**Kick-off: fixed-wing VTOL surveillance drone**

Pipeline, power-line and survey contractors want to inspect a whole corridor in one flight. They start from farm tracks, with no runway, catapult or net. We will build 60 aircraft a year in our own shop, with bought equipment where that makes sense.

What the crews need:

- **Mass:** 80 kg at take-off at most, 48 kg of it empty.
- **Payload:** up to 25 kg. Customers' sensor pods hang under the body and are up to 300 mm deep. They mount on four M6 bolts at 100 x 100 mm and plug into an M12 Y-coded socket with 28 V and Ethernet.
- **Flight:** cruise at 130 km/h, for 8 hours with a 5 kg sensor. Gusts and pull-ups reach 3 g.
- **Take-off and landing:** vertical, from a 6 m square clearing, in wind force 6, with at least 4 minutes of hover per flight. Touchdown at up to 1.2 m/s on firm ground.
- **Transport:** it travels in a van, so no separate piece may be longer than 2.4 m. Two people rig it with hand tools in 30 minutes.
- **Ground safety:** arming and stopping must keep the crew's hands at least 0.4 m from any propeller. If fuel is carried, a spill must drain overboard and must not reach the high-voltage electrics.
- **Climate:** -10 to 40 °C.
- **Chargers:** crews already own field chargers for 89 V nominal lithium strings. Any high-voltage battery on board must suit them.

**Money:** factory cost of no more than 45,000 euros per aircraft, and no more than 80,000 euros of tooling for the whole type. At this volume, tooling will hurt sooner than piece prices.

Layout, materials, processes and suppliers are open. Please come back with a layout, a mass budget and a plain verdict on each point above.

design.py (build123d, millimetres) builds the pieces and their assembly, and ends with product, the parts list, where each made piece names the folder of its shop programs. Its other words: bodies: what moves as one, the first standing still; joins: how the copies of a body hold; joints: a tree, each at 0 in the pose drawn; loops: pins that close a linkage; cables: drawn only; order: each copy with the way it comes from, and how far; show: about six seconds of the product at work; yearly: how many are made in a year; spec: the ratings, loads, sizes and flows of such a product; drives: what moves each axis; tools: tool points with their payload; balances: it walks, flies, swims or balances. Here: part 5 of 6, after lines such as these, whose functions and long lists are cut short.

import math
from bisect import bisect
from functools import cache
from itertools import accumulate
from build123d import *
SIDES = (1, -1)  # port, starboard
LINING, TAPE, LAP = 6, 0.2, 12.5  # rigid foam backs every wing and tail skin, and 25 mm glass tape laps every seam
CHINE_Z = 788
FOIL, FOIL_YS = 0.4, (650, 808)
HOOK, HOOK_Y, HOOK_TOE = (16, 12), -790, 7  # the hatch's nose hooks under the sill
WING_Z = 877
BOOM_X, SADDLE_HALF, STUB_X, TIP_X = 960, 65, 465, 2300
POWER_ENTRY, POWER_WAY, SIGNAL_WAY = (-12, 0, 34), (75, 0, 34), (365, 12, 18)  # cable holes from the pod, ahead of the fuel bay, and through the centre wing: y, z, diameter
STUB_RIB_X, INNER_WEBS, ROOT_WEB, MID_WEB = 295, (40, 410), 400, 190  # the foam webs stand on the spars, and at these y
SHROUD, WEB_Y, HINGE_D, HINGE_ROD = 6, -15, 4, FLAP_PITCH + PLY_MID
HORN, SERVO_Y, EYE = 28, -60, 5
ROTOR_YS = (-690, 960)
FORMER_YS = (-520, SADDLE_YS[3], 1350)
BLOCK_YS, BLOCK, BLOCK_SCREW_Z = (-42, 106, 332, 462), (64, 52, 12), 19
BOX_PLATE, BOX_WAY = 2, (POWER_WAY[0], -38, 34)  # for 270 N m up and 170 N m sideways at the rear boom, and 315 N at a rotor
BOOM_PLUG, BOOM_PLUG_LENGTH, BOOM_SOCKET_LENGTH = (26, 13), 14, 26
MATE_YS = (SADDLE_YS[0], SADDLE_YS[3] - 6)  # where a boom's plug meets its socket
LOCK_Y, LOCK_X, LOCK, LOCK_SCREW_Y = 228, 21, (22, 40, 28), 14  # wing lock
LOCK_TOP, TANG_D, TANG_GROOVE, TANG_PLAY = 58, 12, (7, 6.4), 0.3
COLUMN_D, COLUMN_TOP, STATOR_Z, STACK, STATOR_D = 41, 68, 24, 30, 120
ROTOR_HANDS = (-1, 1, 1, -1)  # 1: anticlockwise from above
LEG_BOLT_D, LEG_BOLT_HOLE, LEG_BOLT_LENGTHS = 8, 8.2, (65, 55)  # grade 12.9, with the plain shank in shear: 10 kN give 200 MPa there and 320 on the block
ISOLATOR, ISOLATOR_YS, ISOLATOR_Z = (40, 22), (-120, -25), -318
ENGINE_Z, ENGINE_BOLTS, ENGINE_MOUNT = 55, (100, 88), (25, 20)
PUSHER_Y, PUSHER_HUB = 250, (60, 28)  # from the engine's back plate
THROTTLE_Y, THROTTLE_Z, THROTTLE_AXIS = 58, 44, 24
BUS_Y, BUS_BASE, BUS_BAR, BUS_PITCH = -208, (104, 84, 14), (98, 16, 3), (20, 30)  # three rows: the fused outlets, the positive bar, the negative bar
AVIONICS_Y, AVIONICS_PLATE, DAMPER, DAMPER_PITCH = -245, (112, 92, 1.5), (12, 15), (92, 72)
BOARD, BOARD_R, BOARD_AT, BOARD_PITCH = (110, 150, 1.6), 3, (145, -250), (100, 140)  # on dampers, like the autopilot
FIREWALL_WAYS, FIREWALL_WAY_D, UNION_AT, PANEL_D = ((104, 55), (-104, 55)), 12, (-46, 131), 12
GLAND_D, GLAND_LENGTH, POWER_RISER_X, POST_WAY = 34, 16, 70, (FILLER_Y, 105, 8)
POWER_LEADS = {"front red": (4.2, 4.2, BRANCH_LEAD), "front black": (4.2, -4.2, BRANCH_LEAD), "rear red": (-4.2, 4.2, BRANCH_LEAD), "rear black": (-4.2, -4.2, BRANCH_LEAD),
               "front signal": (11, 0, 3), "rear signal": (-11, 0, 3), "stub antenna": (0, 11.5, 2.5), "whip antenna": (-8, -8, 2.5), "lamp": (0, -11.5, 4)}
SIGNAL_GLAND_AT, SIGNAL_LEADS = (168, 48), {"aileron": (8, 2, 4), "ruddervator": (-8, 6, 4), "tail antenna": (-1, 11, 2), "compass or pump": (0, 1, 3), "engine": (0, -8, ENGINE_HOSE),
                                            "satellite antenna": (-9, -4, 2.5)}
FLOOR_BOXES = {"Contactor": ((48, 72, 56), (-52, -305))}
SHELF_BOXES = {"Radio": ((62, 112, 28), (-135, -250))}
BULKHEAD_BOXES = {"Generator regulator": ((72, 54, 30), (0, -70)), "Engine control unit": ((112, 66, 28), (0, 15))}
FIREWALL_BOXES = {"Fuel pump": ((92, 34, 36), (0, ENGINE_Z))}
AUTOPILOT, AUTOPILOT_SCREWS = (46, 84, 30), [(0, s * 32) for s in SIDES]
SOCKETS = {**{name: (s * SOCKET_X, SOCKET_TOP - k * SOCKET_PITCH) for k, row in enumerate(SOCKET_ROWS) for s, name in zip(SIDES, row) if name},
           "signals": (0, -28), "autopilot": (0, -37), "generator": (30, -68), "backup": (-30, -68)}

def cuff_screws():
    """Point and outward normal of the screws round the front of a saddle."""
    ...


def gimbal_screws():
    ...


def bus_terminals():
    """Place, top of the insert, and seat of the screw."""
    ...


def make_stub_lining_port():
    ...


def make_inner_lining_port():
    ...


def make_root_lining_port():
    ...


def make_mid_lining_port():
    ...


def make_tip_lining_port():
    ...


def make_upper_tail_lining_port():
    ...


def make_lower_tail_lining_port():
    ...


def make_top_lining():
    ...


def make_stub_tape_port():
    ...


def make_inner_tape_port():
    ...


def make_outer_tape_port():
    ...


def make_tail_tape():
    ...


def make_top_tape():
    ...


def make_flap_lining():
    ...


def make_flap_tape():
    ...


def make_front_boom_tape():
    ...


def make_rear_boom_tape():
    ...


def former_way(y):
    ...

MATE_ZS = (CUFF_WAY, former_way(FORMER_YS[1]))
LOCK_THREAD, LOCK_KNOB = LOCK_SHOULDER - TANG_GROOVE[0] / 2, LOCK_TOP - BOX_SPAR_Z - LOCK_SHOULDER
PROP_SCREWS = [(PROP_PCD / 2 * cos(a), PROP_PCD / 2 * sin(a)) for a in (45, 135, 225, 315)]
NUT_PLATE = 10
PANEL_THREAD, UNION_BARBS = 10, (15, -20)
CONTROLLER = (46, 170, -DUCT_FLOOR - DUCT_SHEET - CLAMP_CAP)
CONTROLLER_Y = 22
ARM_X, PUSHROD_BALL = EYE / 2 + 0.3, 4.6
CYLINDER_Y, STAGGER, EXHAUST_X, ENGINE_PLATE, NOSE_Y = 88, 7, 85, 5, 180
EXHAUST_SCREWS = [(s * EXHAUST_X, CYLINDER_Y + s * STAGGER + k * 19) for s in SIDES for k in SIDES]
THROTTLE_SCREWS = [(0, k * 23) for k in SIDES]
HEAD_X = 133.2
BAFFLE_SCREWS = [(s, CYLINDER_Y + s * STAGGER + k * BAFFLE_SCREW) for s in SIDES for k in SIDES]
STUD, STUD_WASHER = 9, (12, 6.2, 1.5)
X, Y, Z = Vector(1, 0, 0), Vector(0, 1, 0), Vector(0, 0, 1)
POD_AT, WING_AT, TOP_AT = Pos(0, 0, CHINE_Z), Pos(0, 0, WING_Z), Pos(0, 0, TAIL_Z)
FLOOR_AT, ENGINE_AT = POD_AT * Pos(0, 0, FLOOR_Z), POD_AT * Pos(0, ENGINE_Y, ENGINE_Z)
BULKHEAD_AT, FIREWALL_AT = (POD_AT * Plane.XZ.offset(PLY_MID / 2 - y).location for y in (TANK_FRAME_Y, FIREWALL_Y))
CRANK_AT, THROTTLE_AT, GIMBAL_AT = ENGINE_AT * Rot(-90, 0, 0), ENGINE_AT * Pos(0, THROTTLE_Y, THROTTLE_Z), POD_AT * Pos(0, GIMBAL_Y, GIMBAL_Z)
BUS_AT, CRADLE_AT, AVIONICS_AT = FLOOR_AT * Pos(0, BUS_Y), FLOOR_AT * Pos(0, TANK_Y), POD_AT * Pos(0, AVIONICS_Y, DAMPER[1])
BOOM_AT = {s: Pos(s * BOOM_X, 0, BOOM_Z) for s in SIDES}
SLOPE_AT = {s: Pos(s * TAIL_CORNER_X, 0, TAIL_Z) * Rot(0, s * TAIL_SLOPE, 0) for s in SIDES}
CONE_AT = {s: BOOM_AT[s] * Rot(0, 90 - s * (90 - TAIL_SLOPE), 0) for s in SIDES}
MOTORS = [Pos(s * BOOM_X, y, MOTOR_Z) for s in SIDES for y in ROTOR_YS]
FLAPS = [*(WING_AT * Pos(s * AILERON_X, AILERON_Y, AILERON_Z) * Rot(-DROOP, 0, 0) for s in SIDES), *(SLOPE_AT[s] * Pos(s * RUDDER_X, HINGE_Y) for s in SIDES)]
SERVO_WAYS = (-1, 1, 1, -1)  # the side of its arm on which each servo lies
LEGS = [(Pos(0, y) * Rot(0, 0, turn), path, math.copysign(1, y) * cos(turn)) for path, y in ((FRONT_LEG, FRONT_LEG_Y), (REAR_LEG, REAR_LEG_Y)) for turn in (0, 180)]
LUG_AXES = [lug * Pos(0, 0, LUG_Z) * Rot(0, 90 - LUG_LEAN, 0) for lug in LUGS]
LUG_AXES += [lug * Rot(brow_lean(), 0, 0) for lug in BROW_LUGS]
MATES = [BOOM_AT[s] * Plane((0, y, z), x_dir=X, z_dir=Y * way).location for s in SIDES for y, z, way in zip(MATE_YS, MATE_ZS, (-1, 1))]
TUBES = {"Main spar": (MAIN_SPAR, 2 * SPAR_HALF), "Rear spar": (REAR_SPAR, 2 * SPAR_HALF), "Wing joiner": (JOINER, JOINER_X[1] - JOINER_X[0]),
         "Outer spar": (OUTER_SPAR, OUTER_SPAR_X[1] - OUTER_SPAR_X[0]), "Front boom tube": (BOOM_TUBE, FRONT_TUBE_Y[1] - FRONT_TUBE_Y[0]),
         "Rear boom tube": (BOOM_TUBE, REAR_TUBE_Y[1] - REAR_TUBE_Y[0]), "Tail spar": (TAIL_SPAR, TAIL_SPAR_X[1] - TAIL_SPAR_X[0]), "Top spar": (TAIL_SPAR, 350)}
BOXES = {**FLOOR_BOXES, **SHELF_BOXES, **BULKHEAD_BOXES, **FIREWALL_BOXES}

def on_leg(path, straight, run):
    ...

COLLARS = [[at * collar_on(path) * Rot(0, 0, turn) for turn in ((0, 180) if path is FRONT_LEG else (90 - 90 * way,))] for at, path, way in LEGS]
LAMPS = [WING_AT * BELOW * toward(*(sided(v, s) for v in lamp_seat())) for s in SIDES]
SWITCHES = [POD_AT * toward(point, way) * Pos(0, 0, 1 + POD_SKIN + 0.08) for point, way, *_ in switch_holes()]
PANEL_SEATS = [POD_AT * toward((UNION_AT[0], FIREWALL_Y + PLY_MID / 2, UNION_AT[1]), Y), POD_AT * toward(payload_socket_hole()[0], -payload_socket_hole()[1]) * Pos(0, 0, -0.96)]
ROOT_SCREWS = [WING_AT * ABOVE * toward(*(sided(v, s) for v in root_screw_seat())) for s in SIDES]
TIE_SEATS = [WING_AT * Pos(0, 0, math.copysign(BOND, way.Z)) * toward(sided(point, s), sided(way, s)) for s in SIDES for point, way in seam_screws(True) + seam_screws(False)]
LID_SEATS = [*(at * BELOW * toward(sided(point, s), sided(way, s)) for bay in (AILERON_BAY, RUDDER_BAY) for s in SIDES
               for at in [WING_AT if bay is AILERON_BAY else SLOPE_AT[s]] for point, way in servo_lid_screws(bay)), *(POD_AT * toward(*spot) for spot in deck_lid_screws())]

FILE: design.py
# ---------------------------------------------------------------- pieces
PITCH = {3: 0.5, 4: 0.7, 5: 0.8, 6: 1, 8: 1.25, PANEL_D: 1}
WHITE, BLACK, ANODISED, ALUMINIUM = "#eef0ee paint", "black paint", "black anodised", "aluminium 6061-T6"  # the paint is fuel-proof two-pack polyurethane
HANDS = ("port", "starboard")


def made(names, material, finish):
    return {name: {"folder": name.lower().replace(" ", "_"), "material": material, "finish": finish} for name in names}


def unit(name, grams, finish="black plastic", material="ABS", **more):
    return {"bought": name, "grams": grams, "finish": finish, "material": material, **more}


def thread(start, way, d, depth, male=False):
    return {"male": male, "d": d, "pitch": PITCH[d], "from": list(Vector(start)), "to": list(Vector(start) + way * depth)}


def rubber_mount(size, d, deep, grams, rubber="rubber"):
    return unit(f"{rubber} mount {size[0]} x {size[1]} M{d}", grams, "black rubber", rubber, threads=[thread((0, 0, 0), Z, d, deep), thread(Z * size[1], -Z, d, deep)])


def carbon_tube(size, length):
    grams = round(1.55e-3 * math.pi / 4 * (size[0] ** 2 - size[1] ** 2) * length)
    return unit(f"roll-wrapped carbon fibre tube {size[0]} x {size[1]} x {length:g}, with 45 degree plies", grams, "black plastic", "carbon fibre")


def core_foam(piece):
    return unit(f"rigid PMI core foam {LINING}, 32 kg/m3, cut to fit", round(32e-6 * piece.volume), "#e8e4d4 plastic", "foam")


def glass_tape(piece):
    return unit(f"glass fibre tape {2 * LAP:g} x {TAPE}, laid in epoxy", round(1.8e-3 * piece.volume), "#dfe3d0 plastic", "fabric", flexible=True)


# Every screw that ends in metal without a locking nut is set with thread locker; the lock pins and cover screws have a locking patch.
STANDARD = {"ISO7380 M3x6": ["Plate screw", "Board screw", "Scoop screw"], "ISO7380 M3x8": ["Shelf screw", "Gimbal screw"], "ISO7380 M3x10": ["Servo screw"],
            "ISO7380 M4x8": ["Autopilot screw", "Box screw", "Baffle screw"], "ISO7380 M4x10": ["Cover screw", "Block screw", "Lock screw"], "ISO7380 M4x16": ["Tail screw"],
            "ISO7380 M5x12": ["Cradle bolt"], "ISO7380 M5x20": ["Rail bolt"], "ISO7380 M5x30": ["Propeller screw"], "ISO7380 M6x10": ["Rail screw"], "ISO4762 M5x70": ["Boom bolt"],
            "ISO7380 M6x8": ["Isolator screw"], "ISO7380 M6x12": ["Terminal screw", "Mount screw", "Shaft screw"], "ISO4762 M3x10": ["Arm pin"], "ISO4762 M3x20": ["Horn pin"],
            "ISO4762 M4x12": ["Throttle screw"], "ISO4762 M4x60": ["Duct screw"], "ISO4762 M5x12": ["Muffler screw"], "ISO4762 M5x40": ["Pusher screw"],
            "ISO4762 M8x65": ["Front leg bolt"], "ISO4762 M8x55": ["Rear leg bolt"], "ISO4762 M6x16": ["Payload bolt"], "ISO7040 M6": ["Payload nut"],
            "ISO4762 M5x65": ["Motor bolt"], "TAPPING 2.9x9.5": ["Mast screw", "Lid screw", "Cuff screw", "Bus screw", "Root screw", "Seam screw"],
            "ISO10511 M3": ["Horn nut"], "ISO7040 M5": ["Rail nut"], "ISO7040 M8": ["Tang nut", "Leg nut"], "ISO4035 M6": ["Stud nut"],
            "ISO7089 M5": ["Rail washer"], "ISO7089 M6": ["Mount washer"], "ISO7089 M8": ["Tang washer", "Leg washer"], "INSERT M4x8": ["Lug insert"],
            "INSERT M5x10": ["Bay insert"], "INSERT M6x10": ["Terminal insert"], "ISO4032 M3": ["Scoop nut"], "BEARING 6003": ["Bearing inner ring", "Bearing outer ring"]}
ENGINE, SERVO_UNIT, GIMBAL, THROTTLE = "two-stroke petrol motor, flat twin 150 cc 10 kW with ignition coils and 500 W starter-generator", "servo 28 V 6 N m", "camera gimbal with two servo motors and video encoder 28 V 15 W", "servo throttle body 24 mm 28 V"
PUSHROD, SWITCH_NAMES = "M3 turnbuckle with two ball rod ends, 60 centres", ("Master switch", "Arming switch", "Ignition switch")
MOTOR_KIT, STUD_THREAD = "frameless outrunner motor 120 x 30, 24 slots 28 poles, 89 V 8 kW", [thread((0, 0, 0), -Z, 6, STUD, True)]
PIECES = {
    **made(["Front hull", "Rear hull", "Belly panel", "Nose hatch", "Deck", "Flap skin", "Tail top skin", *(f"{end} boom {side}" for end in ("Front", "Rear") for side in ("upper", "lower")),
            *(f"{panel} {side} {hand}" for panel in ("Stub", "Inner", "Outer") for side in ("upper", "lower") for hand in HANDS),
            *(f"Tail {side} {hand}" for side in ("outer", "inner") for hand in HANDS)], "ABS", WHITE),
    **made(["Cowl"], "PC V0", WHITE),
    **made(["Nose window"], "PC", "#07090b plastic"),
    **made(["Nose frame", "Front frame", "Tank frame", "Rear frame", "Firewall", "Side wall", "Floor", "Sill", "Antenna shelf", "Hinge web", "Front keel", "Rear keel",
            "Aft keel", "Front cheek", "Tank cheek", "Firewall cheek", "Front saddle former", "Rear saddle former", "Tube end former", "Boom stop",
            "Cradle floor", "Front cradle former", "Rear cradle former",
            *(f"{name} former" for name in ("Front", "Joint", "Rear", "Socket", "Plug")), *(f"Tail {name} rib" for name in ("top", "servo", "root")),
            *(f"{name} rib" for name in ("Stub", "Seam", "Saddle", "Root", "Flap", "Aileron servo", "Tip"))], "plywood", "plywood"),
    **made(["Wing tip port", "Wing tip starboard", *(f"Saddle {name}" for name in ("brow", "chin", "top port", "top starboard", "bottom", "back", "keel")),
            *(f"{kind} lid {hand}" for kind in ("Aileron", "Ruddervator") for hand in HANDS), "Deck lid",
            "Rear cuff", "Tail root", "Tail cone", "Tail elbow", "Flap horn", "Flap end", "Servo hood", "Nose lip"], "PA12", WHITE),
    **made(["Foot cap"], "PA12", "#eef0ee plastic"),
    **made(["Cover lug", "Brow lug", "Bay lug", "Hatch hook", "Lid boss", "Tie boss", "Bus base", "Bus cover", "Front cuff", "Saddle band", "Root block port", "Root block starboard"], "PA12", "light grey plastic"),
    **made(["Mast", "Leg collar"], "PA12", BLACK),
    **made(["Front leg", "Rear leg"], "alloy steel 42CrMo4", WHITE),
    **made(["Front yoke", "Rear yoke", "Leg block", "Wing tang"], "aluminium 7075-T6", "aluminium"),
    **made(["Hinge lug", "Box plate", "Tube block", "Lock block", "Avionics plate"], ALUMINIUM, "aluminium"),
    **made(["Motor base", "Motor bell", "Motor saddle", "Motor cap", "Propeller plate", "Tail collar", "Lock pin", "Rotor spacer", "Bearing spacer"], ALUMINIUM, ANODISED),
    **made(["Payload tray", "Controller duct"], "aluminium 5052-H32", WHITE),
    **made(["Heat shield", "Cheek shield", "Cylinder baffle", "Air scoop", "Box roof", "Box floor"], "aluminium 5052-H32", "aluminium"),
    **made(["Payload rail"], "aluminium 5052-H32", BLACK),
    **made(["Motor shaft"], "stainless steel 303", "stainless steel"),
    **made(["Shaft washer"], "stainless steel 304", "stainless steel"),
    **made(["Bus bar"], "copper", "copper"),
    **made(["Fuel tank"], "HDPE", "#e4e0d0 plastic"),
    **made(["Power board"], "FR4", "green plastic"),
    **{name: {"bought": size} for size, names in STANDARD.items() for name in names},
    **{name: carbon_tube(*size) for name, size in TUBES.items()},
    **{f"{name} lining {hand}": core_foam(make()) for hand in HANDS for name, make in (
        ("Stub", make_stub_lining_port), ("Inner", make_inner_lining_port), ("Root", make_root_lining_port), ("Mid", make_mid_lining_port), ("Tip", make_tip_lining_port),
        ("Upper tail", make_upper_tail_lining_port), ("Lower tail", make_lower_tail_lining_port))},
    **{f"{name} tape {hand}": glass_tape(make()) for hand in HANDS for name, make in (("Stub", make_stub_tape_port), ("Inner", make_inner_tape_port), ("Outer", make_outer_tape_port))},
    **{f"{name} lining": core_foam(make()) for name, make in (("Top", make_top_lining), ("Flap", make_flap_lining))},

    **{f"{name} tape": glass_tape(make()) for name, make in (("Tail", make_tail_tape), ("Top", make_top_tape), ("Flap", make_flap_tape), ("Front boom", make_front_boom_tape),
                                                             ("Rear boom", make_rear_boom_tape))},
    "Hinge rod": unit(f"carbon fibre rod {HINGE_D} x {HINGE_ROD:g}", 19, "black plastic", "carbon fibre"),
    "Box nut": unit("pronged tee nut M4", 1.3, "zinc steel", "steel", threads=[thread(-Z, Z, 4, 4)]),
    "Servo nut": unit("pronged tee nut M3", 0.6, "zinc steel", "steel", threads=[thread(-Z, Z, 3, 4)]),
    "Nut plate": unit("bond-on locking nut plate M8", 9, "stainless steel", "steel", threads=[thread((0, 0, 0), Z, LEG_BOLT_D, NUT_PLATE)]),
    "Panel nut": unit("panel nut M12 x 1", 4, "brass", "brass", threads=[thread((0, 0, 0), Z, PANEL_D, 4)]),
    "Fuel union": unit("bulkhead union M12 x 1 with two barbs, 3 bore", 18, "brass", "brass", threads=[thread((0, 0, 0), -Z, PANEL_D, PANEL_THREAD, True)]),
    "Payload socket": unit("sealed panel socket M12 x 1, Y-coded: 28 V 6 A and Ethernet", 14, "steel", "brass", threads=[thread((0, 0, 0), -Z, PANEL_D, PANEL_THREAD, True)]),
    "Power gland": unit("split NBR cable gland 34 for nine leads", 14, "black rubber", "rubber NBR"),
    "Signal gland": unit("split NBR cable gland 34 for six leads", 10, "black rubber", "rubber NBR"),
    "Loom gland": unit("split NBR cable gland 24 for four leads", 5, "black rubber", "rubber NBR"),
    "Firewall grommet": unit("FKM sleeve grommet 12 x 8 x 10", 1.3, "black rubber", "rubber FKM"),
    "Box grommet": unit("edge grommet 34 x 31", 1, "black rubber", "rubber"),
    "Tail lead grommet": unit("edge grommet 14 x 11", 0.4, "black rubber", "rubber"),
    "Rib grommet": unit("edge grommet 34 x 31 for a 4 wall", 1.2, "black rubber", "rubber"),
    "Filler boot": unit("NBR pipe grommet 50 x 58", 9, "#eef0ee plastic", "rubber NBR"),
    "Post boot": unit("NBR pipe grommet 20 x 26", 2, "#eef0ee plastic", "rubber NBR"),
    "Hull foil": unit(f"self-adhesive heat barrier {FOIL}, aluminium foil on glass cloth", 30, "aluminium", "fabric", flexible=True),
    "Branch fuse": unit("bolt-down fuse 125 A 150 V DC, 30 centres", 8, "#c0281e plastic", "copper"),
    "Hatch seal": unit("self-adhesive EPDM foam strip 5 x 3.4", 6, "black rubber", "foam"),
    "Air filter": unit("push-on foam air filter 34", 6, "black rubber", "foam"),
    "Wave washer": unit("wave spring washer for a 35 bearing, 100 N at 2 mm, free height 3.5", 1, "steel", "spring steel", flexible=True),
    "Compass": unit("potted compass module 5 V 0.1 W", 5),
    "Boom socket": unit("keyed floating blind-mate socket, 2 poles 130 V 150 A and 2 signal poles", 16),
    "Boom plug": unit("keyed blind-mate plug, 2 poles 130 V 150 A and 2 signal poles", 14),
    "Lead socket": unit("keyed floating blind-mate socket, 4 poles 5 A and one coaxial", 5),
    "Lead plug": unit("keyed blind-mate plug, 4 poles 5 A and one coaxial", 3),
    "Propeller ccw": unit("carbon propeller 36 x 13 right-hand", 230, "#15171a plastic", "carbon fibre"),
    "Propeller cw": unit("carbon propeller 36 x 13 left-hand", 230, "#15171a plastic", "carbon fibre"),
    "Pusher propeller": unit("carbon pusher propeller 30 x 18", 260, "#15171a plastic", "carbon fibre"),
    "Stator": unit(MOTOR_KIT, 700, "copper", "electrical steel M270-35A"),
    "Magnet ring": unit(MOTOR_KIT, 330, "steel", "steel"),
    "Motor controller": unit("motor controller 130 V 150 A with capacitor bank", 350, ANODISED, "aluminium"),
    "Servo": unit(SERVO_UNIT, 170, ANODISED, "aluminium"),
    "Servo arm": unit(SERVO_UNIT, 12, "aluminium", "aluminium", threads=[thread((ARM_X, 0, -HORN), X, 3, 4.5)]),
    "Pushrod": unit(PUSHROD, 6, "steel", "steel"),
    "Pushrod ball": unit(PUSHROD, 0.4, "brass", "brass"),
    "Lead grommet": unit("sleeve grommet 15 x 12.6 x 9", 0.6, "black rubber", "rubber"),
    "Stud washer": unit("sealing washer 12 x 6.2 x 1.5", 0.15, "black rubber", "rubber"),
    **{name: unit("locking toggle switch 28 V 10 A with M6 bush", 8, "steel", "steel", threads=STUD_THREAD) for name in SWITCH_NAMES},
    "Engine": unit(ENGINE, 2900, "aluminium", "aluminium", threads=[*(thread((x, y, -38), Z, 5, 10) for x, y in EXHAUST_SCREWS), *(thread((x, THROTTLE_Y + y, THROTTLE_Z), -Z, 4, 10) for x, y in THROTTLE_SCREWS),
                                                                    *(thread((s * HEAD_X, y, 0), -X * s, 4, 10) for s, y in BAFFLE_SCREWS)]),
    "Crankshaft": unit(ENGINE, 1200, "steel", "steel", threads=[thread((x, y, PUSHER_Y), -Z, 5, 12) for x, y in PROP_SCREWS]),
    "Muffler": unit("canister muffler with heat shield for a 150 cc twin", 440, "aluminium", "aluminium"),
    "Throttle body": unit(THROTTLE, 190, "aluminium", "aluminium"),
    "Throttle valve": unit(THROTTLE, 14, "brass", "brass"),
    "Engine mount": rubber_mount(ENGINE_MOUNT, 6, 8, 25, "silicone"),
    "Isolator": rubber_mount(ISOLATOR, 6, 8, 50),
    "Damper": rubber_mount(DAMPER, 3, 6, 4),
    "Lift battery": unit("lithium polymer pack 12S 44 V 16 Ah with cell balancer, 130 V protection and thermistor", 4100, "dark grey plastic"),
    "Battery strap": unit("webbing strap 25 with hook and loop", 18, "black fabric", "fabric", flexible=True),
    "Backup strap": unit("webbing strap 25 with hook and loop, short", 8, "black fabric", "fabric", flexible=True),
    "Tank strap": unit("webbing strap 25 with hook and loop, long", 28, "black fabric", "fabric", flexible=True),
    "Fuel filler": unit("vented filler cap on a push-in NBR bush, 35 bore", 60, "#eef0ee plastic", "rubber NBR"),
    "Fuel outlet": unit("push-in NBR tank bung 26 with two barbs, 3 bore", 12, "black rubber", "rubber NBR"),
    "Fuel clunk": unit("sintered fuel filter clunk 22, 3 bore", 28, "brass", "brass"),
    "Contactor": unit("contactor 150 V 600 A with 300 A slow fuse, precharge, current sensor and an unswitched, fused 20 A outlet, 28 V coil", 300),
    "Backup battery": unit("lithium ion pack 6S 22 V 3.5 Ah with protection and thermistor", 400, "blue plastic"),
    "Radio": unit("video and data link radio 28 V 20 W, 20 Mbit/s, with two Ethernet ports", 190),
    "Generator regulator": unit("generator regulator 28 V 500 W with 130 V starter stage", 150, ANODISED, "aluminium"),
    "Engine control unit": unit("engine control unit 28 V 25 W", 120),
    "Fuel pump": unit("sealed fuel pump 28 V 10 W 3 bar with shut-off valve", 120),
    "Autopilot": unit("autopilot with inertial sensors, barometers, two supply inputs and two push-in hose couplings, 5 V 5 W", 90, "orange plastic", threads=[thread(spot, Z, 4, 8) for spot in AUTOPILOT_SCREWS]),
    "Gimbal base": unit(GIMBAL, 130, material="aluminium", threads=[thread(spot, -Z, 3, 7) for spot in gimbal_screws()]),
    "Gimbal yoke": unit(GIMBAL, 130, material="aluminium"),
    "Gimbal camera": unit(GIMBAL, 380, material="aluminium"),
    "Satellite antenna": unit("helical satellite antenna on M6 stud", 35, threads=STUD_THREAD),
    "Stub antenna": unit("stub antenna 2.4 GHz on M6 stud", 6, threads=STUD_THREAD),
    "Position lamp": unit("position lamp 28 V 1 W on M6 stud", 4, threads=STUD_THREAD),
    "Whip antenna": unit("whip antenna 2.4 GHz", 2),
    "Tail antenna": unit("dipole antenna 900 MHz in glass fibre rod", 22),
    "Pitot tube": unit("pitot-static tube 6 x 102 with two barbs", 7, ANODISED, "aluminium"),
}
PIECES["Lock block"]["threads"] = [thread((0, LOCK[2] / 2, BLOCK[0] / 2 - LOCK_X), -Y, 6, LOCK[2] / 2 - TANG_D / 2 - TANG_PLAY)]
PIECES["Lock pin"]["threads"] = [thread(-Z * 2, -Z, 6, LOCK_THREAD - 2, True)]


# ---------------------------------------------------------------- what holds them
def one(names, k=0):
    """Copy k of each named piece, counted from 0."""
    return [f"{name}-{k + 1}" for name in names.split(", ")]


def lot(name, size, k=0):
    """The k-th run of so many copies."""
    return [f"{name}-{n + 1}" for n in range(k * size, (k + 1) * size)]


def joined(first, others, how="glue"):
    return [[a, b, how] for a in first for b in others]


def skins(panel, k, sides=("upper", "lower")):
    return [f"{panel} {side} {HANDS[k]}-1" for side in sides]


def handed(names, k):
    return [f"{name} {HANDS[k]}-1" for name in names.split(", ")]


def servo_lid_of(k):
    return f"{('Aileron', 'Ruddervator')[k // 2]} lid {HANDS[k % 2]}-1"


def collars(k):
    return lot("Leg collar", 2, k) if k < 2 else one("Leg collar", k + 2)


FRAMES = one("Front frame, Tank frame, Rear frame, Firewall")
OUTER_RIBS, TAIL_RIBS = "Root rib, Flap rib, Aileron servo rib, Tip rib", "Tail servo rib, Tail root rib"
OUTER_LININGS, TAIL_LININGS = "Root lining, Mid lining, Tip lining", "Upper tail lining, Lower tail lining"
FRONT_KEELS, REAR_KEELS, AFT_KEELS = lot("Front keel", 2), lot("Rear keel", 2), lot("Aft keel", 2)
CRADLE_FORMERS = one("Front cradle former, Rear cradle former")
LUG_NAMES = lot("Cover lug", 8) + lot("Brow lug", 2)
TERMINAL_INSERTS, TERMINAL_SCREWS = (lot(f"Terminal {name}", len(bus_terminals())) for name in ("insert", "screw"))
JOINS = [*joined(one("Front hull"), FRAMES[:2] + FRONT_KEELS + one("Nose frame, Sill, Nose window, Deck, Rear hull")),
         *joined(one("Rear hull"), FRAMES[1:] + AFT_KEELS + lot("Side wall", 2) + one("Sill, Deck, Hull foil")), *joined(AFT_KEELS, FRAMES[2:]),
         *joined(one("Belly panel, Cradle floor"), REAR_KEELS + CRADLE_FORMERS), *joined(REAR_KEELS, CRADLE_FORMERS),
         *(join for k in range(4) for join in joined(one("Bay lug", k), [FRAMES[2 - k % 2], *one("Side wall", k // 2)])),
         *joined(lot("Front cheek", 2), one("Front frame, Sill")), *joined(lot("Tank cheek", 2), one("Tank frame, Sill, Deck")),
         *joined(lot("Firewall cheek", 2), one("Firewall, Sill")), *joined(one("Hatch seal"), one("Sill, Front frame")),
         *joined(one("Front frame"), lot("Brow lug", 2)), one("Nose hatch, Hatch hook") + ["glue"], one("Nose hatch, Nose lip") + ["glue"],
         *joined(one("Tank frame"), lot("Nut plate", 4)), *joined(one("Tank frame"), lot("Signal gland", 2) + lot("Box nut", 4, 1), "press"),
         *([wall, gland, "press"] for wall, gland in zip(lot("Side wall", 2) + 2 * one("Deck"), lot("Power gland", 4))), one("Sill, Loom gland") + ["press"],
         *joined(one("Deck"), lot("Post boot", 2)), *(one("Post boot, Satellite antenna", k) + ["press"] for k in range(2)),
         *joined(one("Deck"), one("Root block port, Root block starboard, Filler boot")), one("Filler boot, Fuel tank") + ["press"],
         one("Air filter, Throttle body") + ["press"], one("Compass, Seam rib") + ["glue"],
         *joined(one("Deck"), FRAMES[1:3] + lot("Lid boss", 4, 4)), *joined(one("Floor"), FRAMES[:2] + FRONT_KEELS + one("Nose frame")),
         *joined(lot("Side wall", 2), FRAMES + one("Antenna shelf, Main spar, Rear spar")), *joined(one("Sill"), lot("Cover lug", 8)), *joined(one("Mast"), one("Pitot tube")),
         *joined(one("Fuel tank"), one("Fuel filler, Fuel outlet"), "press"), one("Fuel clunk, Fuel tank") + ["rests"], one("Heat shield, Firewall") + ["glue"],
         *(one("Cheek shield, Firewall cheek", k) + ["glue"] for k in range(2)),
         *joined(one("Floor"), lot("Box nut", 2) + lot("Box nut", 2, 5), "press"), *joined(one("Sill"), lot("Box nut", 2, 1), "press"),
         *joined(one("Firewall"), lot("Box nut", 2, 4) + lot("Firewall grommet", 2), "press"),
         # the straps close by hook and loop, and aren't knotted
         *joined(lot("Tank strap", 2), one("Fuel tank, Cradle floor"), "tie"), *joined(lot("Battery strap", 2), lot("Lift battery", 2) + one("Floor"), "tie"),
         *joined(one("Backup strap"), one("Backup battery, Floor"), "tie"),
         # the knurled inserts are melted in
         *joined(one("Bus base"), TERMINAL_INSERTS, "press"), *([lug, insert, "press"] for lug, insert in zip(LUG_NAMES + lot("Bay lug", 4), lot("Lug insert", 10) + lot("Bay insert", 4))),
         *(join for k, leg in enumerate(lot("Front leg", 2) + lot("Rear leg", 2)) for join in joined([leg], one("Foot cap", k) + collars(k))),
         *joined(one("Front yoke"), one("Tank frame") + lot("Leg block", 2)), *joined(one("Rear yoke"), one("Firewall") + lot("Leg block", 2, 1)),
         *joined(lot("Tail top skin", 2), ["Tail top rib-2", "Tail top rib-4", *one("Top lining, Top tape")]), [*lot("Tail top skin", 2), "glue"],
         one("Top lining, Top spar") + ["glue"], *joined(one("Top tape"), ["Tail top rib-2", "Tail top rib-4"])]
for k in range(2):
    saddle_ribs, (slope_rib, top_rib), tail_skins = lot("Saddle rib", 2, k), lot("Tail top rib", 2, k), skins("Tail", k, ("outer", "inner"))
    saddle_top = f"Saddle top {HANDS[k]}-1"
    JOINS += [*joined(one("Main spar, Rear spar"), one("Stub rib, Seam rib", k) + saddle_ribs + lot("Box plate", 2, k) + handed("Stub lining, Inner lining", k)),
              *joined(skins("Stub", k) + handed("Stub tape", k), one("Stub rib, Seam rib", k)), *joined(skins("Inner", k) + handed("Inner tape", k), one("Seam rib", k) + saddle_ribs[:1]),
              *joined(skins("Stub", k), handed("Stub lining, Stub tape", k)), *joined(skins("Inner", k), handed("Inner lining, Inner tape", k)),
              *joined(skins("Outer", k) + one("Outer spar", k), handed(OUTER_LININGS, k)), *joined(skins("Outer", k) + one("Root rib, Tip rib", k), handed("Outer tape", k)),
              *joined(tail_skins + one("Tail spar", k), handed(TAIL_LININGS, k)), *joined([*tail_skins, slope_rib, *one("Tail root rib", k)], one("Tail tape", k)),
              *(join for end in ("Front", "Rear") for join in joined(one(f"{end} boom tape", k), one(f"{end} boom upper, {end} boom lower", k))),
              *([rib, grommet, "press"] for rib, grommet in zip(one("Stub rib, Seam rib", k) + saddle_ribs[:1], lot("Rib grommet", 3, k))),
              *joined(one("Saddle band", k), [saddle_top, *one("Saddle bottom, Saddle back, Saddle keel", k)]), *joined(lot("Box plate", 2, k), one("Box roof, Box floor", k)),
              *joined([saddle_top, *one("Saddle brow, Saddle chin, Saddle bottom, Saddle keel", k)], saddle_ribs), *joined(one("Saddle chin", k), one("Saddle brow, Whip antenna", k)),
              *joined(one("Saddle back", k), [saddle_top, *one("Saddle keel", k)]), *joined(one("Lead socket", k), saddle_ribs[1:]), one("Lead plug, Root rib", k) + ["glue"],
              *joined(one("Socket former", k), one("Rear boom tube", k) + one("Lead socket", k + 2)), *joined(one("Plug former", k), one("Tail cone", k) + one("Lead plug", k + 2)),
              *joined(one("Tube end former", k), one("Rear boom tube", k) + one("Lead plug", k + 4)), *joined(one("Boom stop", k), lot("Box plate", 2, k) + one("Lead socket", k + 4)),
              *joined(skins("Outer", k)[1:], lot("Lid boss", 4, k)), *joined(tail_skins[1:], lot("Lid boss", 4, k + 2)), [servo_lid_of(k + 2), f"Servo hood-{k + 1}", "glue"],
              *joined(one("Aileron servo rib", k), lot("Servo nut", 2, k), "press"), *joined(one("Tail servo rib", k), lot("Servo nut", 2, k + 2), "press"),
              *joined(skins("Outer", k) + one("Outer spar", k), one(OUTER_RIBS, k)), *joined(skins("Outer", k), one("Hinge web", k)),
              *joined(one("Wing joiner", k), one("Root rib, Flap rib", k) + handed("Root lining", k)), *joined(handed("Wing tip", k), one("Tip rib, Outer spar", k)),
              *joined(one("Hinge rod", k), one("Flap rib, Tip rib", k)), *joined(one("Hinge rod", k + 2), [slope_rib, *one("Tail root rib", k)]),
              *joined(lot("Box plate", 2, k), lot("Tube block", 4, k)), *joined(one("Box plate", 2 * k + 1), one("Box grommet, Tail lead grommet", k), "press"),
              *joined(one("Front boom tube", k), one("Front former, Front cuff", k)), *joined(one("Rear boom tube", k), one("Joint former, Rear former, Rear cuff, Tail collar", k)),
              *joined(one("Front saddle former", k), one("Saddle brow, Saddle chin", k) + one("Boom socket", 2 * k)), *joined(one("Front cuff", k), one("Boom plug", 2 * k)),
              *joined(one("Rear saddle former", k), one("Saddle back, Saddle keel", k) + one("Boom socket", 2 * k + 1)), *joined(one("Joint former", k), one("Boom plug", 2 * k + 1)),
              *joined(one("Front boom upper, Front boom lower", k), one("Front former, Front cuff", k)),
              *joined(one("Rear boom upper, Rear boom lower", k), one("Joint former, Rear former, Rear cuff", k)),
              *joined(tail_skins + one("Tail spar", k), [slope_rib, *one(TAIL_RIBS, k)]), *joined(tail_skins, one("Hinge web", k + 2)),
              *joined(tail_skins[1:], one("Tail antenna", k)), *joined(one("Tail root", k), one("Tail spar, Tail root rib, Tail cone", k)),
              *joined(one("Tail elbow", k), [slope_rib, top_rib, "Top spar-1", *one("Tail spar", k)]), ["Top spar-1", top_rib, "glue"],
              *([*pair, "glue"] for pair in (skins("Stub", k), skins("Inner", k), skins("Outer", k), tail_skins, one("Front boom upper, Front boom lower", k), one("Rear boom upper, Rear boom lower", k)))]
for k in range(4):
    JOINS += [one("Hinge web, Hinge lug", k) + ["glue"], *joined(one("Flap horn", k), lot("Flap skin", 4, k)),
              *([upper, lower, "glue"] for upper, lower in zip(lot("Flap skin", 2, 2 * k), lot("Flap skin", 2, 2 * k + 1))),
              *([inner, skin, "glue"] for name in ("Flap end", "Flap lining", "Flap tape") for inner, skin in zip(2 * lot(name, 2, k), lot("Flap skin", 4, k))),
              one("Motor base, Stator", k) + ["glue"], one("Motor bell, Magnet ring", k) + ["glue"], one("Motor bell, Motor shaft", k) + ["press"],
              *joined(one("Motor base", k), one("Bearing outer ring", 2 * k) + lot("Lead grommet", 2, k), "press"), *joined(one("Motor shaft", k), lot("Bearing inner ring", 2, k), "press")]

# ---------------------------------------------------------------- axes
ROTOR_NAMES = [f"{hand} {end} rotor" for hand in HANDS for end in ("front", "rear")]
FLAP_NAMES = [f"{hand} {kind}" for kind in ("aileron", "ruddervator") for hand in HANDS]
PROPELLERS = [f"Propeller {'ccw' if hand > 0 else 'cw'}-{ROTOR_HANDS[:k + 1].count(hand)}" for k, hand in enumerate(ROTOR_HANDS)]


def spot(at, *point):
    return [round(v, 3) for v in (at * Pos(*point)).position]


def aim(at, way):
    return [round(v, 6) for v in (at * Pos(way)).position - at.position]


def hinge(name, on, at, way, **more):
    return {"name": name, "type": "hinge", "on": on, "moves": name, "at": spot(at, 0, 0), "axis": aim(at, way), **more}


def drive(joint, by, rated, peak, speed):
    return {"joint": joint, "by": by, "rated": rated, "peak": peak, "speed": speed, "brake": False}


BODIES = {"airframe": one("Front hull"), "pusher": [*one("Crankshaft, Pusher propeller"), "Propeller plate-5", *lot("Pusher screw", 4)],
          "throttle": one("Throttle valve"), "camera pan": one("Gimbal yoke"), "camera tilt": one("Gimbal camera")}
JOINTS = [hinge("pusher", "airframe", ENGINE_AT * Pos(0, NOSE_Y), -Y), hinge("throttle", "airframe", THROTTLE_AT * Pos(0, 0, THROTTLE_AXIS), X, range=[0, 75]),
          hinge("camera pan", "airframe", GIMBAL_AT, Z), hinge("camera tilt", "camera pan", GIMBAL_AT, X, range=[-30, 90])]  # the nose window shows only the forward part of the camera's ranges
DRIVES = [drive("pusher", one("Engine, Crankshaft"), 12, 16, 42000), drive("throttle", one("Throttle body, Throttle valve"), 0.5, 1, 400),
          drive("camera pan", one("Gimbal base, Gimbal yoke"), 0.2, 0.4, 100), drive("camera tilt", one("Gimbal yoke, Gimbal camera"), 0.2, 0.4, 100)]
LOOPS = []
for k, name in enumerate(ROTOR_NAMES):
    BODIES[name] = [*one("Motor bell, Magnet ring, Motor shaft, Rotor spacer, Bearing spacer, Shaft washer, Shaft screw, Propeller plate", k), PROPELLERS[k],
                    *lot("Bearing inner ring", 2, k), *lot("Propeller screw", 4, k)]
    JOINTS.append(hinge(name, "airframe", MOTORS[k] * Pos(0, 0, STATOR_Z), Z * ROTOR_HANDS[k]))
    DRIVES.append(drive(name, one("Stator, Magnet ring", k), 10, 20, 28800))  # 196 N in hover at 3,600 rpm and 9 N m; 315 N at 4,600 rpm and 14 N m
for k, (name, at) in enumerate(zip(FLAP_NAMES, FLAPS)):
    arm, rod, throw = f"{name} servo", f"{name} rod", 20 if k < 2 else 25
    BODIES.update({arm: one("Servo arm, Arm pin, Pushrod ball", k), rod: one("Pushrod", k),
                   name: [*one("Flap horn, Horn pin, Horn nut", k), *lot("Flap end", 2, k), *lot("Flap lining", 2, k), *lot("Flap tape", 2, k), *lot("Flap skin", 4, k)]})
    JOINTS += [hinge(arm, "airframe", at * Pos(0, SERVO_Y), X, range=[-throw, throw]), hinge(rod, arm, at * Pos(0, SERVO_Y, -HORN), X), hinge(name, "airframe", at, X)]
    LOOPS.append({"between": [rod, name], "at": spot(at, 0, 0, -HORN), "axis": aim(at, X)})
    DRIVES.append(drive(arm, one("Servo, Servo arm", k), 4, 6, 350))


# ---------------------------------------------------------------- order of assembly
def put(names, way, travel, at=Pos()):
    """The copies come from that side, as seen in the place at."""
    return {"put": names, "from": aim(at, way.normalized()), "travel": travel}


def tape(names):
    return {"put": names, "in_place": "wound"}


def stud_nut(k, at=Pos()):
    return [put(one(name, k), -Z, 20, at) for name in ("Stud washer", "Stud nut")]


def group(name, first, steps, way, travel, at=Pos()):
    """What is built aside on its first piece, and then put in as one."""
    return [{"group": name, "steps": [{"put": first}, *steps]}, put([f"@{name}"], way, travel, at)]


def fit_box(name, way, travel):
    k = [*BOXES, "Bus base"].index(name)
    return [put(lot("Box nut", 2, k), -way, 10), put(one(name), way, travel), put(lot("Box screw", 2, k), way, 20)]


def fit_lid(k, lid, way, at=Pos()):
    return [put([lid], way, 50, at), *(put([screw], Z, 15, seat) for screw, seat in zip(lot("Lid screw", 4, k), LID_SEATS[4 * k:]))]


def lid_bosses(k):
    return [put([boss], -Z, 15, seat) for boss, seat in zip(lot("Lid boss", 4, k), LID_SEATS[4 * k:])]


def tie_boss(n):
    return [put(one("Tie boss", n), -Z, 20, TIE_SEATS[n]), put(one("Seam screw", n), Z, 15, TIE_SEATS[n])]


def pod_skeleton():
    firewall = [put(one("Heat shield"), Y, 20), *fit_box("Fuel pump", -Y, 40), put(one("Fuel union"), Y, 30), put(one("Panel nut"), -Y, 25), put(lot("Firewall grommet", 2), -Y, 15),
                put(one("Rear yoke"), Y, 20), put(lot("Leg block", 2, 1), Y, 40),
                put(lot("Engine mount", 4), Y, 30), put(lot("Mount washer", 4), -Y, 50), put(lot("Mount screw", 4), -Y, 60), put(AFT_KEELS, -Y, 20)]
    return [put(one("Tank frame"), Y, 30), put(lot("Signal gland", 2), -Y, 15), put(lot("Nut plate", 4), Y, 15), put(one("Payload rail"), Z, 200),
            *(step for name in BULKHEAD_BOXES for step in fit_box(name, -Y, 40)),
            put(one("Front frame"), -Y, 520), put(one("Nose frame"), -Y, 30),
            put(one("Front yoke"), -Z, 120), put(lot("Leg block", 2), -Y, 40), put(FRONT_KEELS, -Z, 90),
            put(lot("Rail bolt", 4), Z, 30), put(lot("Rail washer", 4), -Z, 20), put(lot("Rail nut", 4), -Z, 20),
            *fit_box("Bus base", Z, 450), put(TERMINAL_INSERTS, Z, 30), put(lot("Bus bar", 2), Z, 30), put(lot("Branch fuse", 4), Z, 30), put(TERMINAL_SCREWS, Z, 30),
            put(one("Bus cover"), Z, 30), put(lot("Bus screw", 2), Z, 20), *fit_box("Contactor", Z, 450),
            *(step for k, s in enumerate(SIDES) for step in group(f"{HANDS[k]} wall", one("Side wall", k), [put(one("Power gland", k), X * s, 20)], Z, 500)),
            put(one("Rear frame"), -Z, 480), *group("firewall", one("Firewall"), firewall, Y, 80),
            *(step for k in range(4) for step in group(f"bay lug {k + 1}", one("Bay lug", k), [put(one("Bay insert", k), -Z, 15)], -Z, 120))]


def cradle_steps():
    return [put(REAR_KEELS, -Z, 20), put(CRADLE_FORMERS, -Z, 80), put(one("Belly panel"), -Z, 40),
            *group("tank", one("Fuel tank"), [put(one("Fuel clunk"), Z, 280), put(one("Fuel outlet"), Z, 30)], Z, 30), {"put": lot("Tank strap", 2), "in_place": "threaded"}]


def tray_steps():
    return [put(lot("Payload bolt", 4), -Z, 20), put(lot("Payload nut", 4), Z, 20),
            *(step for k, s in enumerate(SIDES) for step in (put(lot("Isolator", 2, k), X * s, 20), put(lot("Isolator screw", 2, k), -X * s, 20)))]


def sill_steps():
    return [put(one("Loom gland"), Z, 20), put(lot("Damper", 8), Z, 20), put(lot("Shelf screw", 8), -Z, 20), put(one("Power board"), Z, 20), put(lot("Board screw", 4), Z, 20),
            *group("autopilot", one("Avionics plate"), [put(one("Autopilot"), Z, 20), put(lot("Autopilot screw", 2), -Z, 20)], Z, 30), put(lot("Plate screw", 4), Z, 50),
            *fit_box("Radio", Z, 60),
            put(one("Gimbal base, Gimbal yoke, Gimbal camera"), -Z, 30), put(lot("Gimbal screw", 3), Z, 20),
            *(step for k in range(8) for step in group(f"lug {k + 1}", one("Cover lug", k), [put(one("Lug insert", k), Z, 20, LUG_AXES[k])], Z, 60))]


def leg_steps(k):
    at, path, _ = LEGS[k]
    name, top = ("Front leg", "Rear leg")[k // 2], at * on_leg(path, 0, 0)
    dress = [put(one("Foot cap", k), Z, 40, at * on_leg(path, -1, 0)), *(put([collar], Y, 25, place) for collar, place in zip(collars(k), COLLARS[k]))]
    bolts = put(lot(f"{name} bolt", 2, k % 2), -Y, LEG_BOLT_LENGTHS[k // 2] + 4)
    fasten = [bolts] if k < 2 else [put(lot("Leg washer", 2, k - 2), -Y, 15), bolts, put(lot("Leg nut", 2, k - 2), Y, 15)]
    return [*group(f"leg {k + 1}", one(name, k % 2), dress, Z, 250, top), *fasten]


def duct_steps(k):
    out = X * SIDES[k]
    scoop = [put(one("Air scoop", k), Z, 80), put(lot("Scoop screw", 2, k), out, 15), put(lot("Scoop nut", 2, k), -out, 15)]
    return [*group(f"{HANDS[k]} duct", one("Cylinder baffle", k), scoop, out, 90), put(lot("Baffle screw", 2, k), out, 30)]


def engine_steps():
    return [put(one("Muffler"), -Z, 60), put(lot("Muffler screw", 4), -Z, 15), put(one("Throttle body, Throttle valve"), Z, 30), put(lot("Throttle screw", 2), Z, 60),
            put(one("Air filter"), Z, 20), *duct_steps(0), *duct_steps(1)]


def flap_steps(k):
    """Web, control surface, hinge rod and linkage."""
    at, way, out = FLAPS[k], SERVO_WAYS[k], X * SIDES[k % 2]
    panels = [put(lot("Flap skin", 2, 2 * k + 1), -Z, 30, at), put(lot("Flap lining", 2, k), Z, 30, at), tape(lot("Flap tape", 2, k)), put(lot("Flap skin", 2, 2 * k), Z, 30, at),
              *(put([end], X * s, 20, at) for end, s in zip(lot("Flap end", 2, k), SIDES))]
    return [put(one("Hinge web", k), Y, 150, at), put(one("Hinge lug", k), Y, 150, at), *group(FLAP_NAMES[k], one("Flap horn", k), panels, Y, 150, at),
            put(one("Hinge rod", k), out, 1050, at), put(one("Pushrod, Pushrod ball", k), -Z, 40, at), put(one("Arm pin", k), -X * way, 15, at),
            put(one("Horn pin", k), -X, 25, at), put(one("Horn nut", k), X, 15, at)]


def servo_rib_steps(rib, k, travel):
    at, way = FLAPS[k], SERVO_WAYS[k]
    fit = [put(lot("Servo nut", 2, k), X * way, 10, at), put(one("Servo, Servo arm", k), -X * way, 60, at), put(lot("Servo screw", 2, k), -X * way, 20, at)]
    return group(f"{FLAP_NAMES[k]} servo", one(rib, k % 2), fit, X * SIDES[k % 2], travel, at)


def motor_steps(k):
    rotor = [put(one("Motor shaft", k), Z, 100), put(one("Magnet ring", k), -Z, 60), put(one("Rotor spacer", k), -Z, 90)]
    rings = [[outer, inner] for outer, inner in zip(lot("Bearing outer ring", 2, k), lot("Bearing inner ring", 2, k))]
    build = [put(rings[0], -Z, 30), put(one("Bearing spacer", k), Z, 60), put(one("Wave washer", k), Z, 30), put(rings[1], Z, 30),
             put(lot("Lead grommet", 2, k), -Z, 20), put(one("Stator", k), Z, 60), *group(f"bell {k + 1}", one("Motor bell", k), rotor, Z, 90),
             put(one("Shaft washer", k), -Z, 20), put(one("Shaft screw", k), -Z, 20)]
    return group(f"motor {k + 1}", one("Motor base", k), build, Z, 30)


def boom_steps(end, k):
    """Motor, skins and controller on one boom tube."""
    n = 2 * k + (end == "Rear")
    return [put(lot("Motor saddle", 2, n), Z, 80), put(one(f"{end} boom upper", k), Z, 80), tape(one(f"{end} boom tape", k)),
            *motor_steps(n), put(lot("Motor cap", 2, n), -Z, 80), put(lot("Motor bolt", 4, n), -Z, 110),
            put(one(f"{end} boom lower", k), -Z, 90), put(one("Motor controller", n), -Z, 50), put(one("Controller duct", n), -Z, 60), put(lot("Duct screw", 2, n), -Z, 70)]


def centre_wing_steps(k):
    out, (inner_rib, outer_rib), (outer_plate, inner_plate) = X * SIDES[k], lot("Saddle rib", 2, k), lot("Box plate", 2, k)
    box = [put(lot("Tube block", 4, k), -out, 30), put(one("Lock block", k), -out, 90), put(lot("Lock screw", 2, k), out, 20),
           put(one("Boom stop", k), Z, 60), put(one("Lead socket", k + 4), -Y, 20), put([inner_plate], -out, 20), put(one("Box roof", k), Z, 40), put(one("Box floor", k), -Z, 40),
           put(lot("Block screw", 8, 2 * k), out, 20), put(lot("Block screw", 8, 2 * k + 1), -out, 20), put(one("Box grommet, Tail lead grommet", k), -out, 15)]
    grommets = [put([grommet], out, 15) for grommet in lot("Rib grommet", 3, k)]
    socket = lambda end, n, way: group(f"{HANDS[k]} {end.lower()} socket", one(f"{end} saddle former", k), [put(one("Boom socket", n), Z, 30, MATES[n])], way, 240)
    return [put(one("Stub rib", k), out, 760), grommets[0], put(handed("Stub lining", k), out, 760),
            *group(f"{HANDS[k]} seam", one("Seam rib", k), [grommets[1], *[put(one("Compass"), -X, 20)] * (k == 0)], out, 600), tape(handed("Stub tape", k)),
            put(handed("Root block", k), Z, 40),
            *group(f"{HANDS[k]} stub top", skins("Stub", k)[:1], [put(one("Stub antenna", k), Z, 20), *stud_nut(k + 2), *tie_boss(3 * k)], Z, 300),
            put(one("Root screw", k), Z, 15, ROOT_SCREWS[k]), *group(f"{HANDS[k]} stub bottom", skins("Stub", k)[1:], tie_boss(3 * k + 1), out - Z, 400),
            put(handed("Inner lining", k), out, 600), put([inner_rib], out, 160), grommets[2], tape(handed("Inner tape", k)),
            *group(f"{HANDS[k]} box", [outer_plate], box, out, 130), put([outer_rib], out, 20), put(one("Lead socket", k), out, 20),
            *group(f"{HANDS[k]} inner top", skins("Inner", k)[:1], tie_boss(3 * k + 2), Z, 120),
            *group(f"{HANDS[k]} inner bottom", skins("Inner", k)[1:], [put(one("Position lamp", k), Z, 20, LAMPS[k]), *stud_nut(k + 4, LAMPS[k])], -Z, 120),
            *group(f"{HANDS[k]} saddle", one("Saddle chin", k), [put(one("Whip antenna", k), -Z, 20)], -Z, 100), put(one("Saddle bottom", k), -Z, 100),
            *group(f"{HANDS[k]} brow", one("Saddle brow", k), socket("Front", 2 * k, Y), Z, 140), put([f"Saddle top {HANDS[k]}-1"], Z, 100),
            put(one("Saddle band", k), Y, 60), put(one("Saddle keel", k), Y, 100), *socket("Rear", 2 * k + 1, Z), put(one("Saddle back", k), Z, 100),
            *group(f"{HANDS[k]} front boom", one("Front boom tube", k), [put(one("Front former", k), -Y, 250), put(one("Front cuff", k), Y, 230),
                                                                         put(one("Boom plug", 2 * k), Y, 30), *boom_steps("Front", k)], -Y, 250),
            *(put([screw], way, 15) for screw, (_, way) in zip(lot("Cuff screw", 6, k), cuff_screws())),
            *group(f"{HANDS[k]} rear boom", one("Rear boom tube", k), [put(one("Joint former", k), -Y, 500), put(one("Rear former", k), Y, 1050), put(one("Rear cuff", k), Y, 470),
                                                                       put(one("Tail collar", k), Y, 350), put(one("Socket former", k), Y, 10), put(one("Lead socket", k + 2), Y, 20),
                                                                       put(one("Tube end former", k), -Y, 10), put(one("Lead plug", k + 4), -Y, 20),
                                                                       put(one("Boom plug", 2 * k + 1), -Y, 30), *boom_steps("Rear", k)], Y, 520),
            put(lot("Boom bolt", 4, k), Z, 90)]


def outer_wing_steps(k):
    out = X * SIDES[k]
    build = [put(one("Root rib", k), -out, 250), put(one("Wing tang", k), -out, 30), put(one("Tang washer", k), out, 20), put(one("Tang nut", k), out, 20),
             put(one("Lead plug", k), -out, 20), put(handed("Root lining", k), out, 1330), put(one("Flap rib", k), out, 1050), put(one("Wing joiner", k), -out, 650),
             put(handed("Mid lining", k), out, 1050), *servo_rib_steps("Aileron servo rib", k, 640), put(handed("Tip lining", k), out, 580), put(one("Tip rib", k), out, 60),
             *flap_steps(k), tape(handed("Outer tape", k)),
             put(skins("Outer", k)[:1], Z, 100), *group(f"{HANDS[k]} wing bottom", skins("Outer", k)[1:], lid_bosses(k), -Z, 100),
             *fit_lid(k, servo_lid_of(k), -Z), put(handed("Wing tip", k), out, 60)]
    return [*group(f"{HANDS[k]} wing", one("Outer spar", k), build, out, 340), put(one("Lock pin", k), Z, 100)]


def tail_steps(k):
    at, out, (slope_rib, top_rib), tail_skins = SLOPE_AT[SIDES[k]], X * SIDES[k], lot("Tail top rib", 2, k), skins("Tail", k, ("outer", "inner"))
    build = [put([slope_rib], -out, 40, at), put(handed("Upper tail lining", k), out, 1040, at), *servo_rib_steps("Tail servo rib", k + 2, 600),
             put(handed("Lower tail lining", k), out, 540, at), put(one("Tail root rib", k), out, 60, at), *flap_steps(k + 2), tape(one("Tail tape", k)),
             put(tail_skins[:1], Z, 60, at), *group(f"{HANDS[k]} fin inside", tail_skins[1:], lid_bosses(k + 2), -Z, 80, at),
             *fit_lid(k + 2, servo_lid_of(k + 2), -Z, at), put(one("Servo hood, Tail antenna", k), -Z, 40, at), put(one("Tail root", k), out, 60, at),
             *group(f"{HANDS[k]} cone", one("Tail cone", k), [put(one("Plug former", k), -Y, 10), put(one("Lead plug", k + 2), -Y, 20)], Y, 30)]
    return [put(one("Tail elbow", k), out, 50), *group(f"{HANDS[k]} fin", one("Tail spar", k), build, out, 60, at)]


ORDER = [{"put": one("Front hull")}, put(one("Nose window"), Z, 250), put(one("Rear hull"), Y, 20), put(one("Hull foil"), Z, 200),
         put(one("Payload socket"), Z, 20, PANEL_SEATS[1]), put(one("Panel nut", 1), -Z, 20, PANEL_SEATS[1]),
         *(step for k, (name, at) in enumerate(zip(SWITCH_NAMES, SWITCHES)) for step in (put(one(name), Z, 30, at), *stud_nut(k + 6, at))),
         *group("skeleton", one("Floor"), pod_skeleton(), Z, 420), *(step for k in range(4) for step in leg_steps(k)),
         put(one("Backup battery"), Z, 300), {"put": one("Backup strap"), "in_place": "threaded"}, *group("sill", one("Sill"), sill_steps(), Z, 400),
         put(lot("Front cheek", 2) + lot("Tank cheek", 2) + lot("Firewall cheek", 2), Z, 150), put(lot("Cheek shield", 2), Z, 150),
         put(lot("Brow lug", 2), -Y, 20), *(put(one("Lug insert", k), Z, 20, LUG_AXES[k]) for k in (8, 9)),
         *group("engine", one("Engine, Crankshaft"), engine_steps(), Y, 250), put(lot("Mount screw", 4, 1), Y, 260),
         *group("antennas", one("Antenna shelf"), [put(lot("Satellite antenna", 2), Z, 20), *stud_nut(0), *stud_nut(1)], Z, 120),
         *group("deck", one("Deck"), lid_bosses(4), Z, 320), *fit_lid(4, "Deck lid-1", Z), put(one("Filler boot"), Z, 30), put(lot("Post boot", 2), Z, 80),
         *(put(one("Power gland", k + 2), X * s, 30) for k, s in enumerate(SIDES)),
         # the spars are filleted to the side walls and inspected through the open belly
         put(one("Main spar, Rear spar"), X, 1350), *group("cradle", one("Cradle floor"), cradle_steps(), -Z, 510), put(lot("Cradle bolt", 4), -Z, 80), put(one("Fuel filler"), Z, 80),
         *group("tray", one("Payload tray"), tray_steps(), -Z, 150), *(put(lot("Rail screw", 2, k), X * s, 20) for k, s in enumerate(SIDES)),
         *(step for k in range(2) for step in centre_wing_steps(k)), *(step for k in range(2) for step in outer_wing_steps(k)),
         *group("tail", one("Top spar"), [put(one("Top lining"), X, 340), put(["Tail top rib-2"], X, 40), put(["Tail top rib-4"], -X, 40), tape(one("Top tape")),
                                          put(["Tail top skin-1"], Z, 40), put(["Tail top skin-2"], -Z, 40), *tail_steps(0), *tail_steps(1)], Y, 360),
         *(put([screw], Z * j, 20, CONE_AT[s]) for k, s in enumerate(SIDES) for screw, j in zip(lot("Tail screw", 2, k), SIDES)),
         put(lot("Lift battery", 2), Z, 300), {"put": lot("Battery strap", 2), "in_place": "threaded"},
         put(one("Cowl"), Z, 260), put(one("Hatch seal"), Z, 260),
         {"group": "hatch", "steps": [{"put": one("Nose hatch")}, put(one("Hatch hook"), -Z, 50), put(one("Nose lip"), -Y, 20), put(one("Mast"), Z, 30), put(lot("Mast screw", 2), Vector(0, 0.2, -0.98), 20),
                                      put(one("Pitot tube"), -Y, 40)]},
         {"put": ["@hatch"], "path": [[0, -HOOK_TOE - 1, 0], [0, 0, 260]]},
         *(put(one("Cover screw", k), Z, 20, at) for k, at in enumerate(LUG_AXES)),
         put(one("Pusher propeller"), Y, 40), put(["Propeller plate-5"], Y, 20), put(lot("Pusher screw", 4), Y, 50),
         put(PROPELLERS, Z, 40), put(lot("Propeller plate", 4), Z, 20), put(lot("Propeller screw", 16), Z, 40)]


# ---------------------------------------------------------------- cables and hoses
def cable(d, colour, points, bend=3.5):
    """Straight runs between the points, joined by bends of so many diameters."""
    ways = [(b - a).normalized() for a, b in zip(points, points[1:])]
    through = [(points[0], ways[0])]
    for corner, before, after in zip(points[1:], ways, ways[1:]):
        reach = bend * d * math.tan(math.radians(before.get_angle(after)) / 2)
        through += [(corner - before * reach, before), (corner + after * reach, after)] if reach > 0.2 else [(corner, after)]
    return {"d": d, "finish": f"{colour} rubber", "through": [["airframe", [round(v, 2) for v in p], [round(v, 4) for v in w]] for p, w in [*through, (points[-1], ways[-1])]]}


def via(at, *points, s=1):
    return [(at * Pos(s * x, y, z)).position for x, y, z in points]


def from_board(socket, rise):
    x, y = SOCKETS[socket]
    return via(POD_AT * Pos(BOARD_AT[0] + x, BOARD_AT[1] + y), (0, 0, DAMPER[1] + BOARD[2]), (0, 0, rise))


def onto(name, rise, x=0, y=0):
    """The last two points of a lead to a cased unit's socket."""
    size, place = BOXES.get(name, (AUTOPILOT, (0, 0)))
    carriers = ((FLOOR_BOXES, FLOOR_AT), (SHELF_BOXES, POD_AT), (BULKHEAD_BOXES, BULKHEAD_AT), (FIREWALL_BOXES, FIREWALL_AT))
    at = next((at for boxes, at in carriers if name in boxes), AVIONICS_AT * Pos(0, 0, AVIONICS_PLATE[2]))
    return via(at * Pos(*place), (x, y, size[2] + rise), (x, y, size[2]))


def terminal(x, row, rise):
    """The first two points of a lead from a screw of the bus."""
    seat = next(seat for at, y, _, seat in bus_terminals() if (at, y) == (x, row * BUS_PITCH[1]))
    return via(BUS_AT * Pos(x, row * BUS_PITCH[1]), (0, 0, seat + 3.3), (0, 0, rise))

def into_wing(s, lead, reach):
    """Out through the glands ahead of the tank frame, across the stub, and along the centre wing's cable holes as far as reach."""
    dx, dz, _ = POWER_LEADS[lead]
    x, entry, y, z = POWER_RISER_X + dx, POWER_ENTRY[0] - dx, POWER_WAY[0] - dx, WING_Z - CHINE_Z + POWER_ENTRY[1] + dz
    run = [(x, entry - 48, z), (x, entry, z), (STUB_RIB_X + 20, entry, z), (STUB_X - 30, y, z), (reach, y, z)]
    return via(POD_AT, *(run if reach > STUB_X else run[:3]), s=s)


def into_box(s, lead):
    dx, dz, _ = POWER_LEADS[lead]
    return into_wing(s, lead, BOOM_X - 58) + via(BOOM_AT[s], (-26, BOX_WAY[0] - dx, BOX_WAY[1] + dz), s=s)


def boom_lead(s, rear, kind, colour, start):
    """A lead from its start in the pod to the boom's socket, and the one from the boom's plug to the motor controller."""
    lead, way, dx = f"{('front', 'rear')[rear]} {kind}", 2 * rear - 1, {"red": -6, "black": 6, "signal": 0}[kind]
    y, mate, z, d = ROTOR_YS[rear] + CONTROLLER_Y - way * CONTROLLER[1] / 2, MATE_YS[rear], MATE_ZS[rear], POWER_LEADS[lead][2]
    saddle = [(dx, 112, -52), (dx, 180, -52), (dx, mate - 80, z)] if rear else [(dx, 40, z)]
    former = [] if rear else [(dx, -120, z), (dx, FORMER_YS[0] + 30, former_way(FORMER_YS[0])), (dx, FORMER_YS[0] - 12, former_way(FORMER_YS[0]))]
    return [cable(d, colour, start + into_box(s, lead) + via(BOOM_AT[s], *saddle, (dx, mate - way * BOOM_SOCKET_LENGTH, z), s=s)),
            cable(d, colour, via(BOOM_AT[s], (dx, mate + way * BOOM_PLUG_LENGTH, z), *former, (dx, y - way * 15, -44), (dx, y, -44), s=s))]


def along_wall(s, lead, *ys):
    """Outside a side wall, in line with the signal gland."""
    dx, dz, _ = SIGNAL_LEADS[lead]
    return via(POD_AT, *((SIGNAL_GLAND_AT[0] + dx, y, SIGNAL_GLAND_AT[1] + dz) for y in ys), s=s)


def to_signal_way(s, lead, dy, dz):
    """From the avionics shelf along a side wall, and up to the centre wing's rear cable holes."""
    run = along_wall(s, lead, -176 if s < 0 or lead in ("tail antenna", "compass or pump") else -120, SIGNAL_WAY[0] + dy)
    return [*run, Vector(run[1].X, run[1].Y, WING_Z + SIGNAL_WAY[1] + dz)]
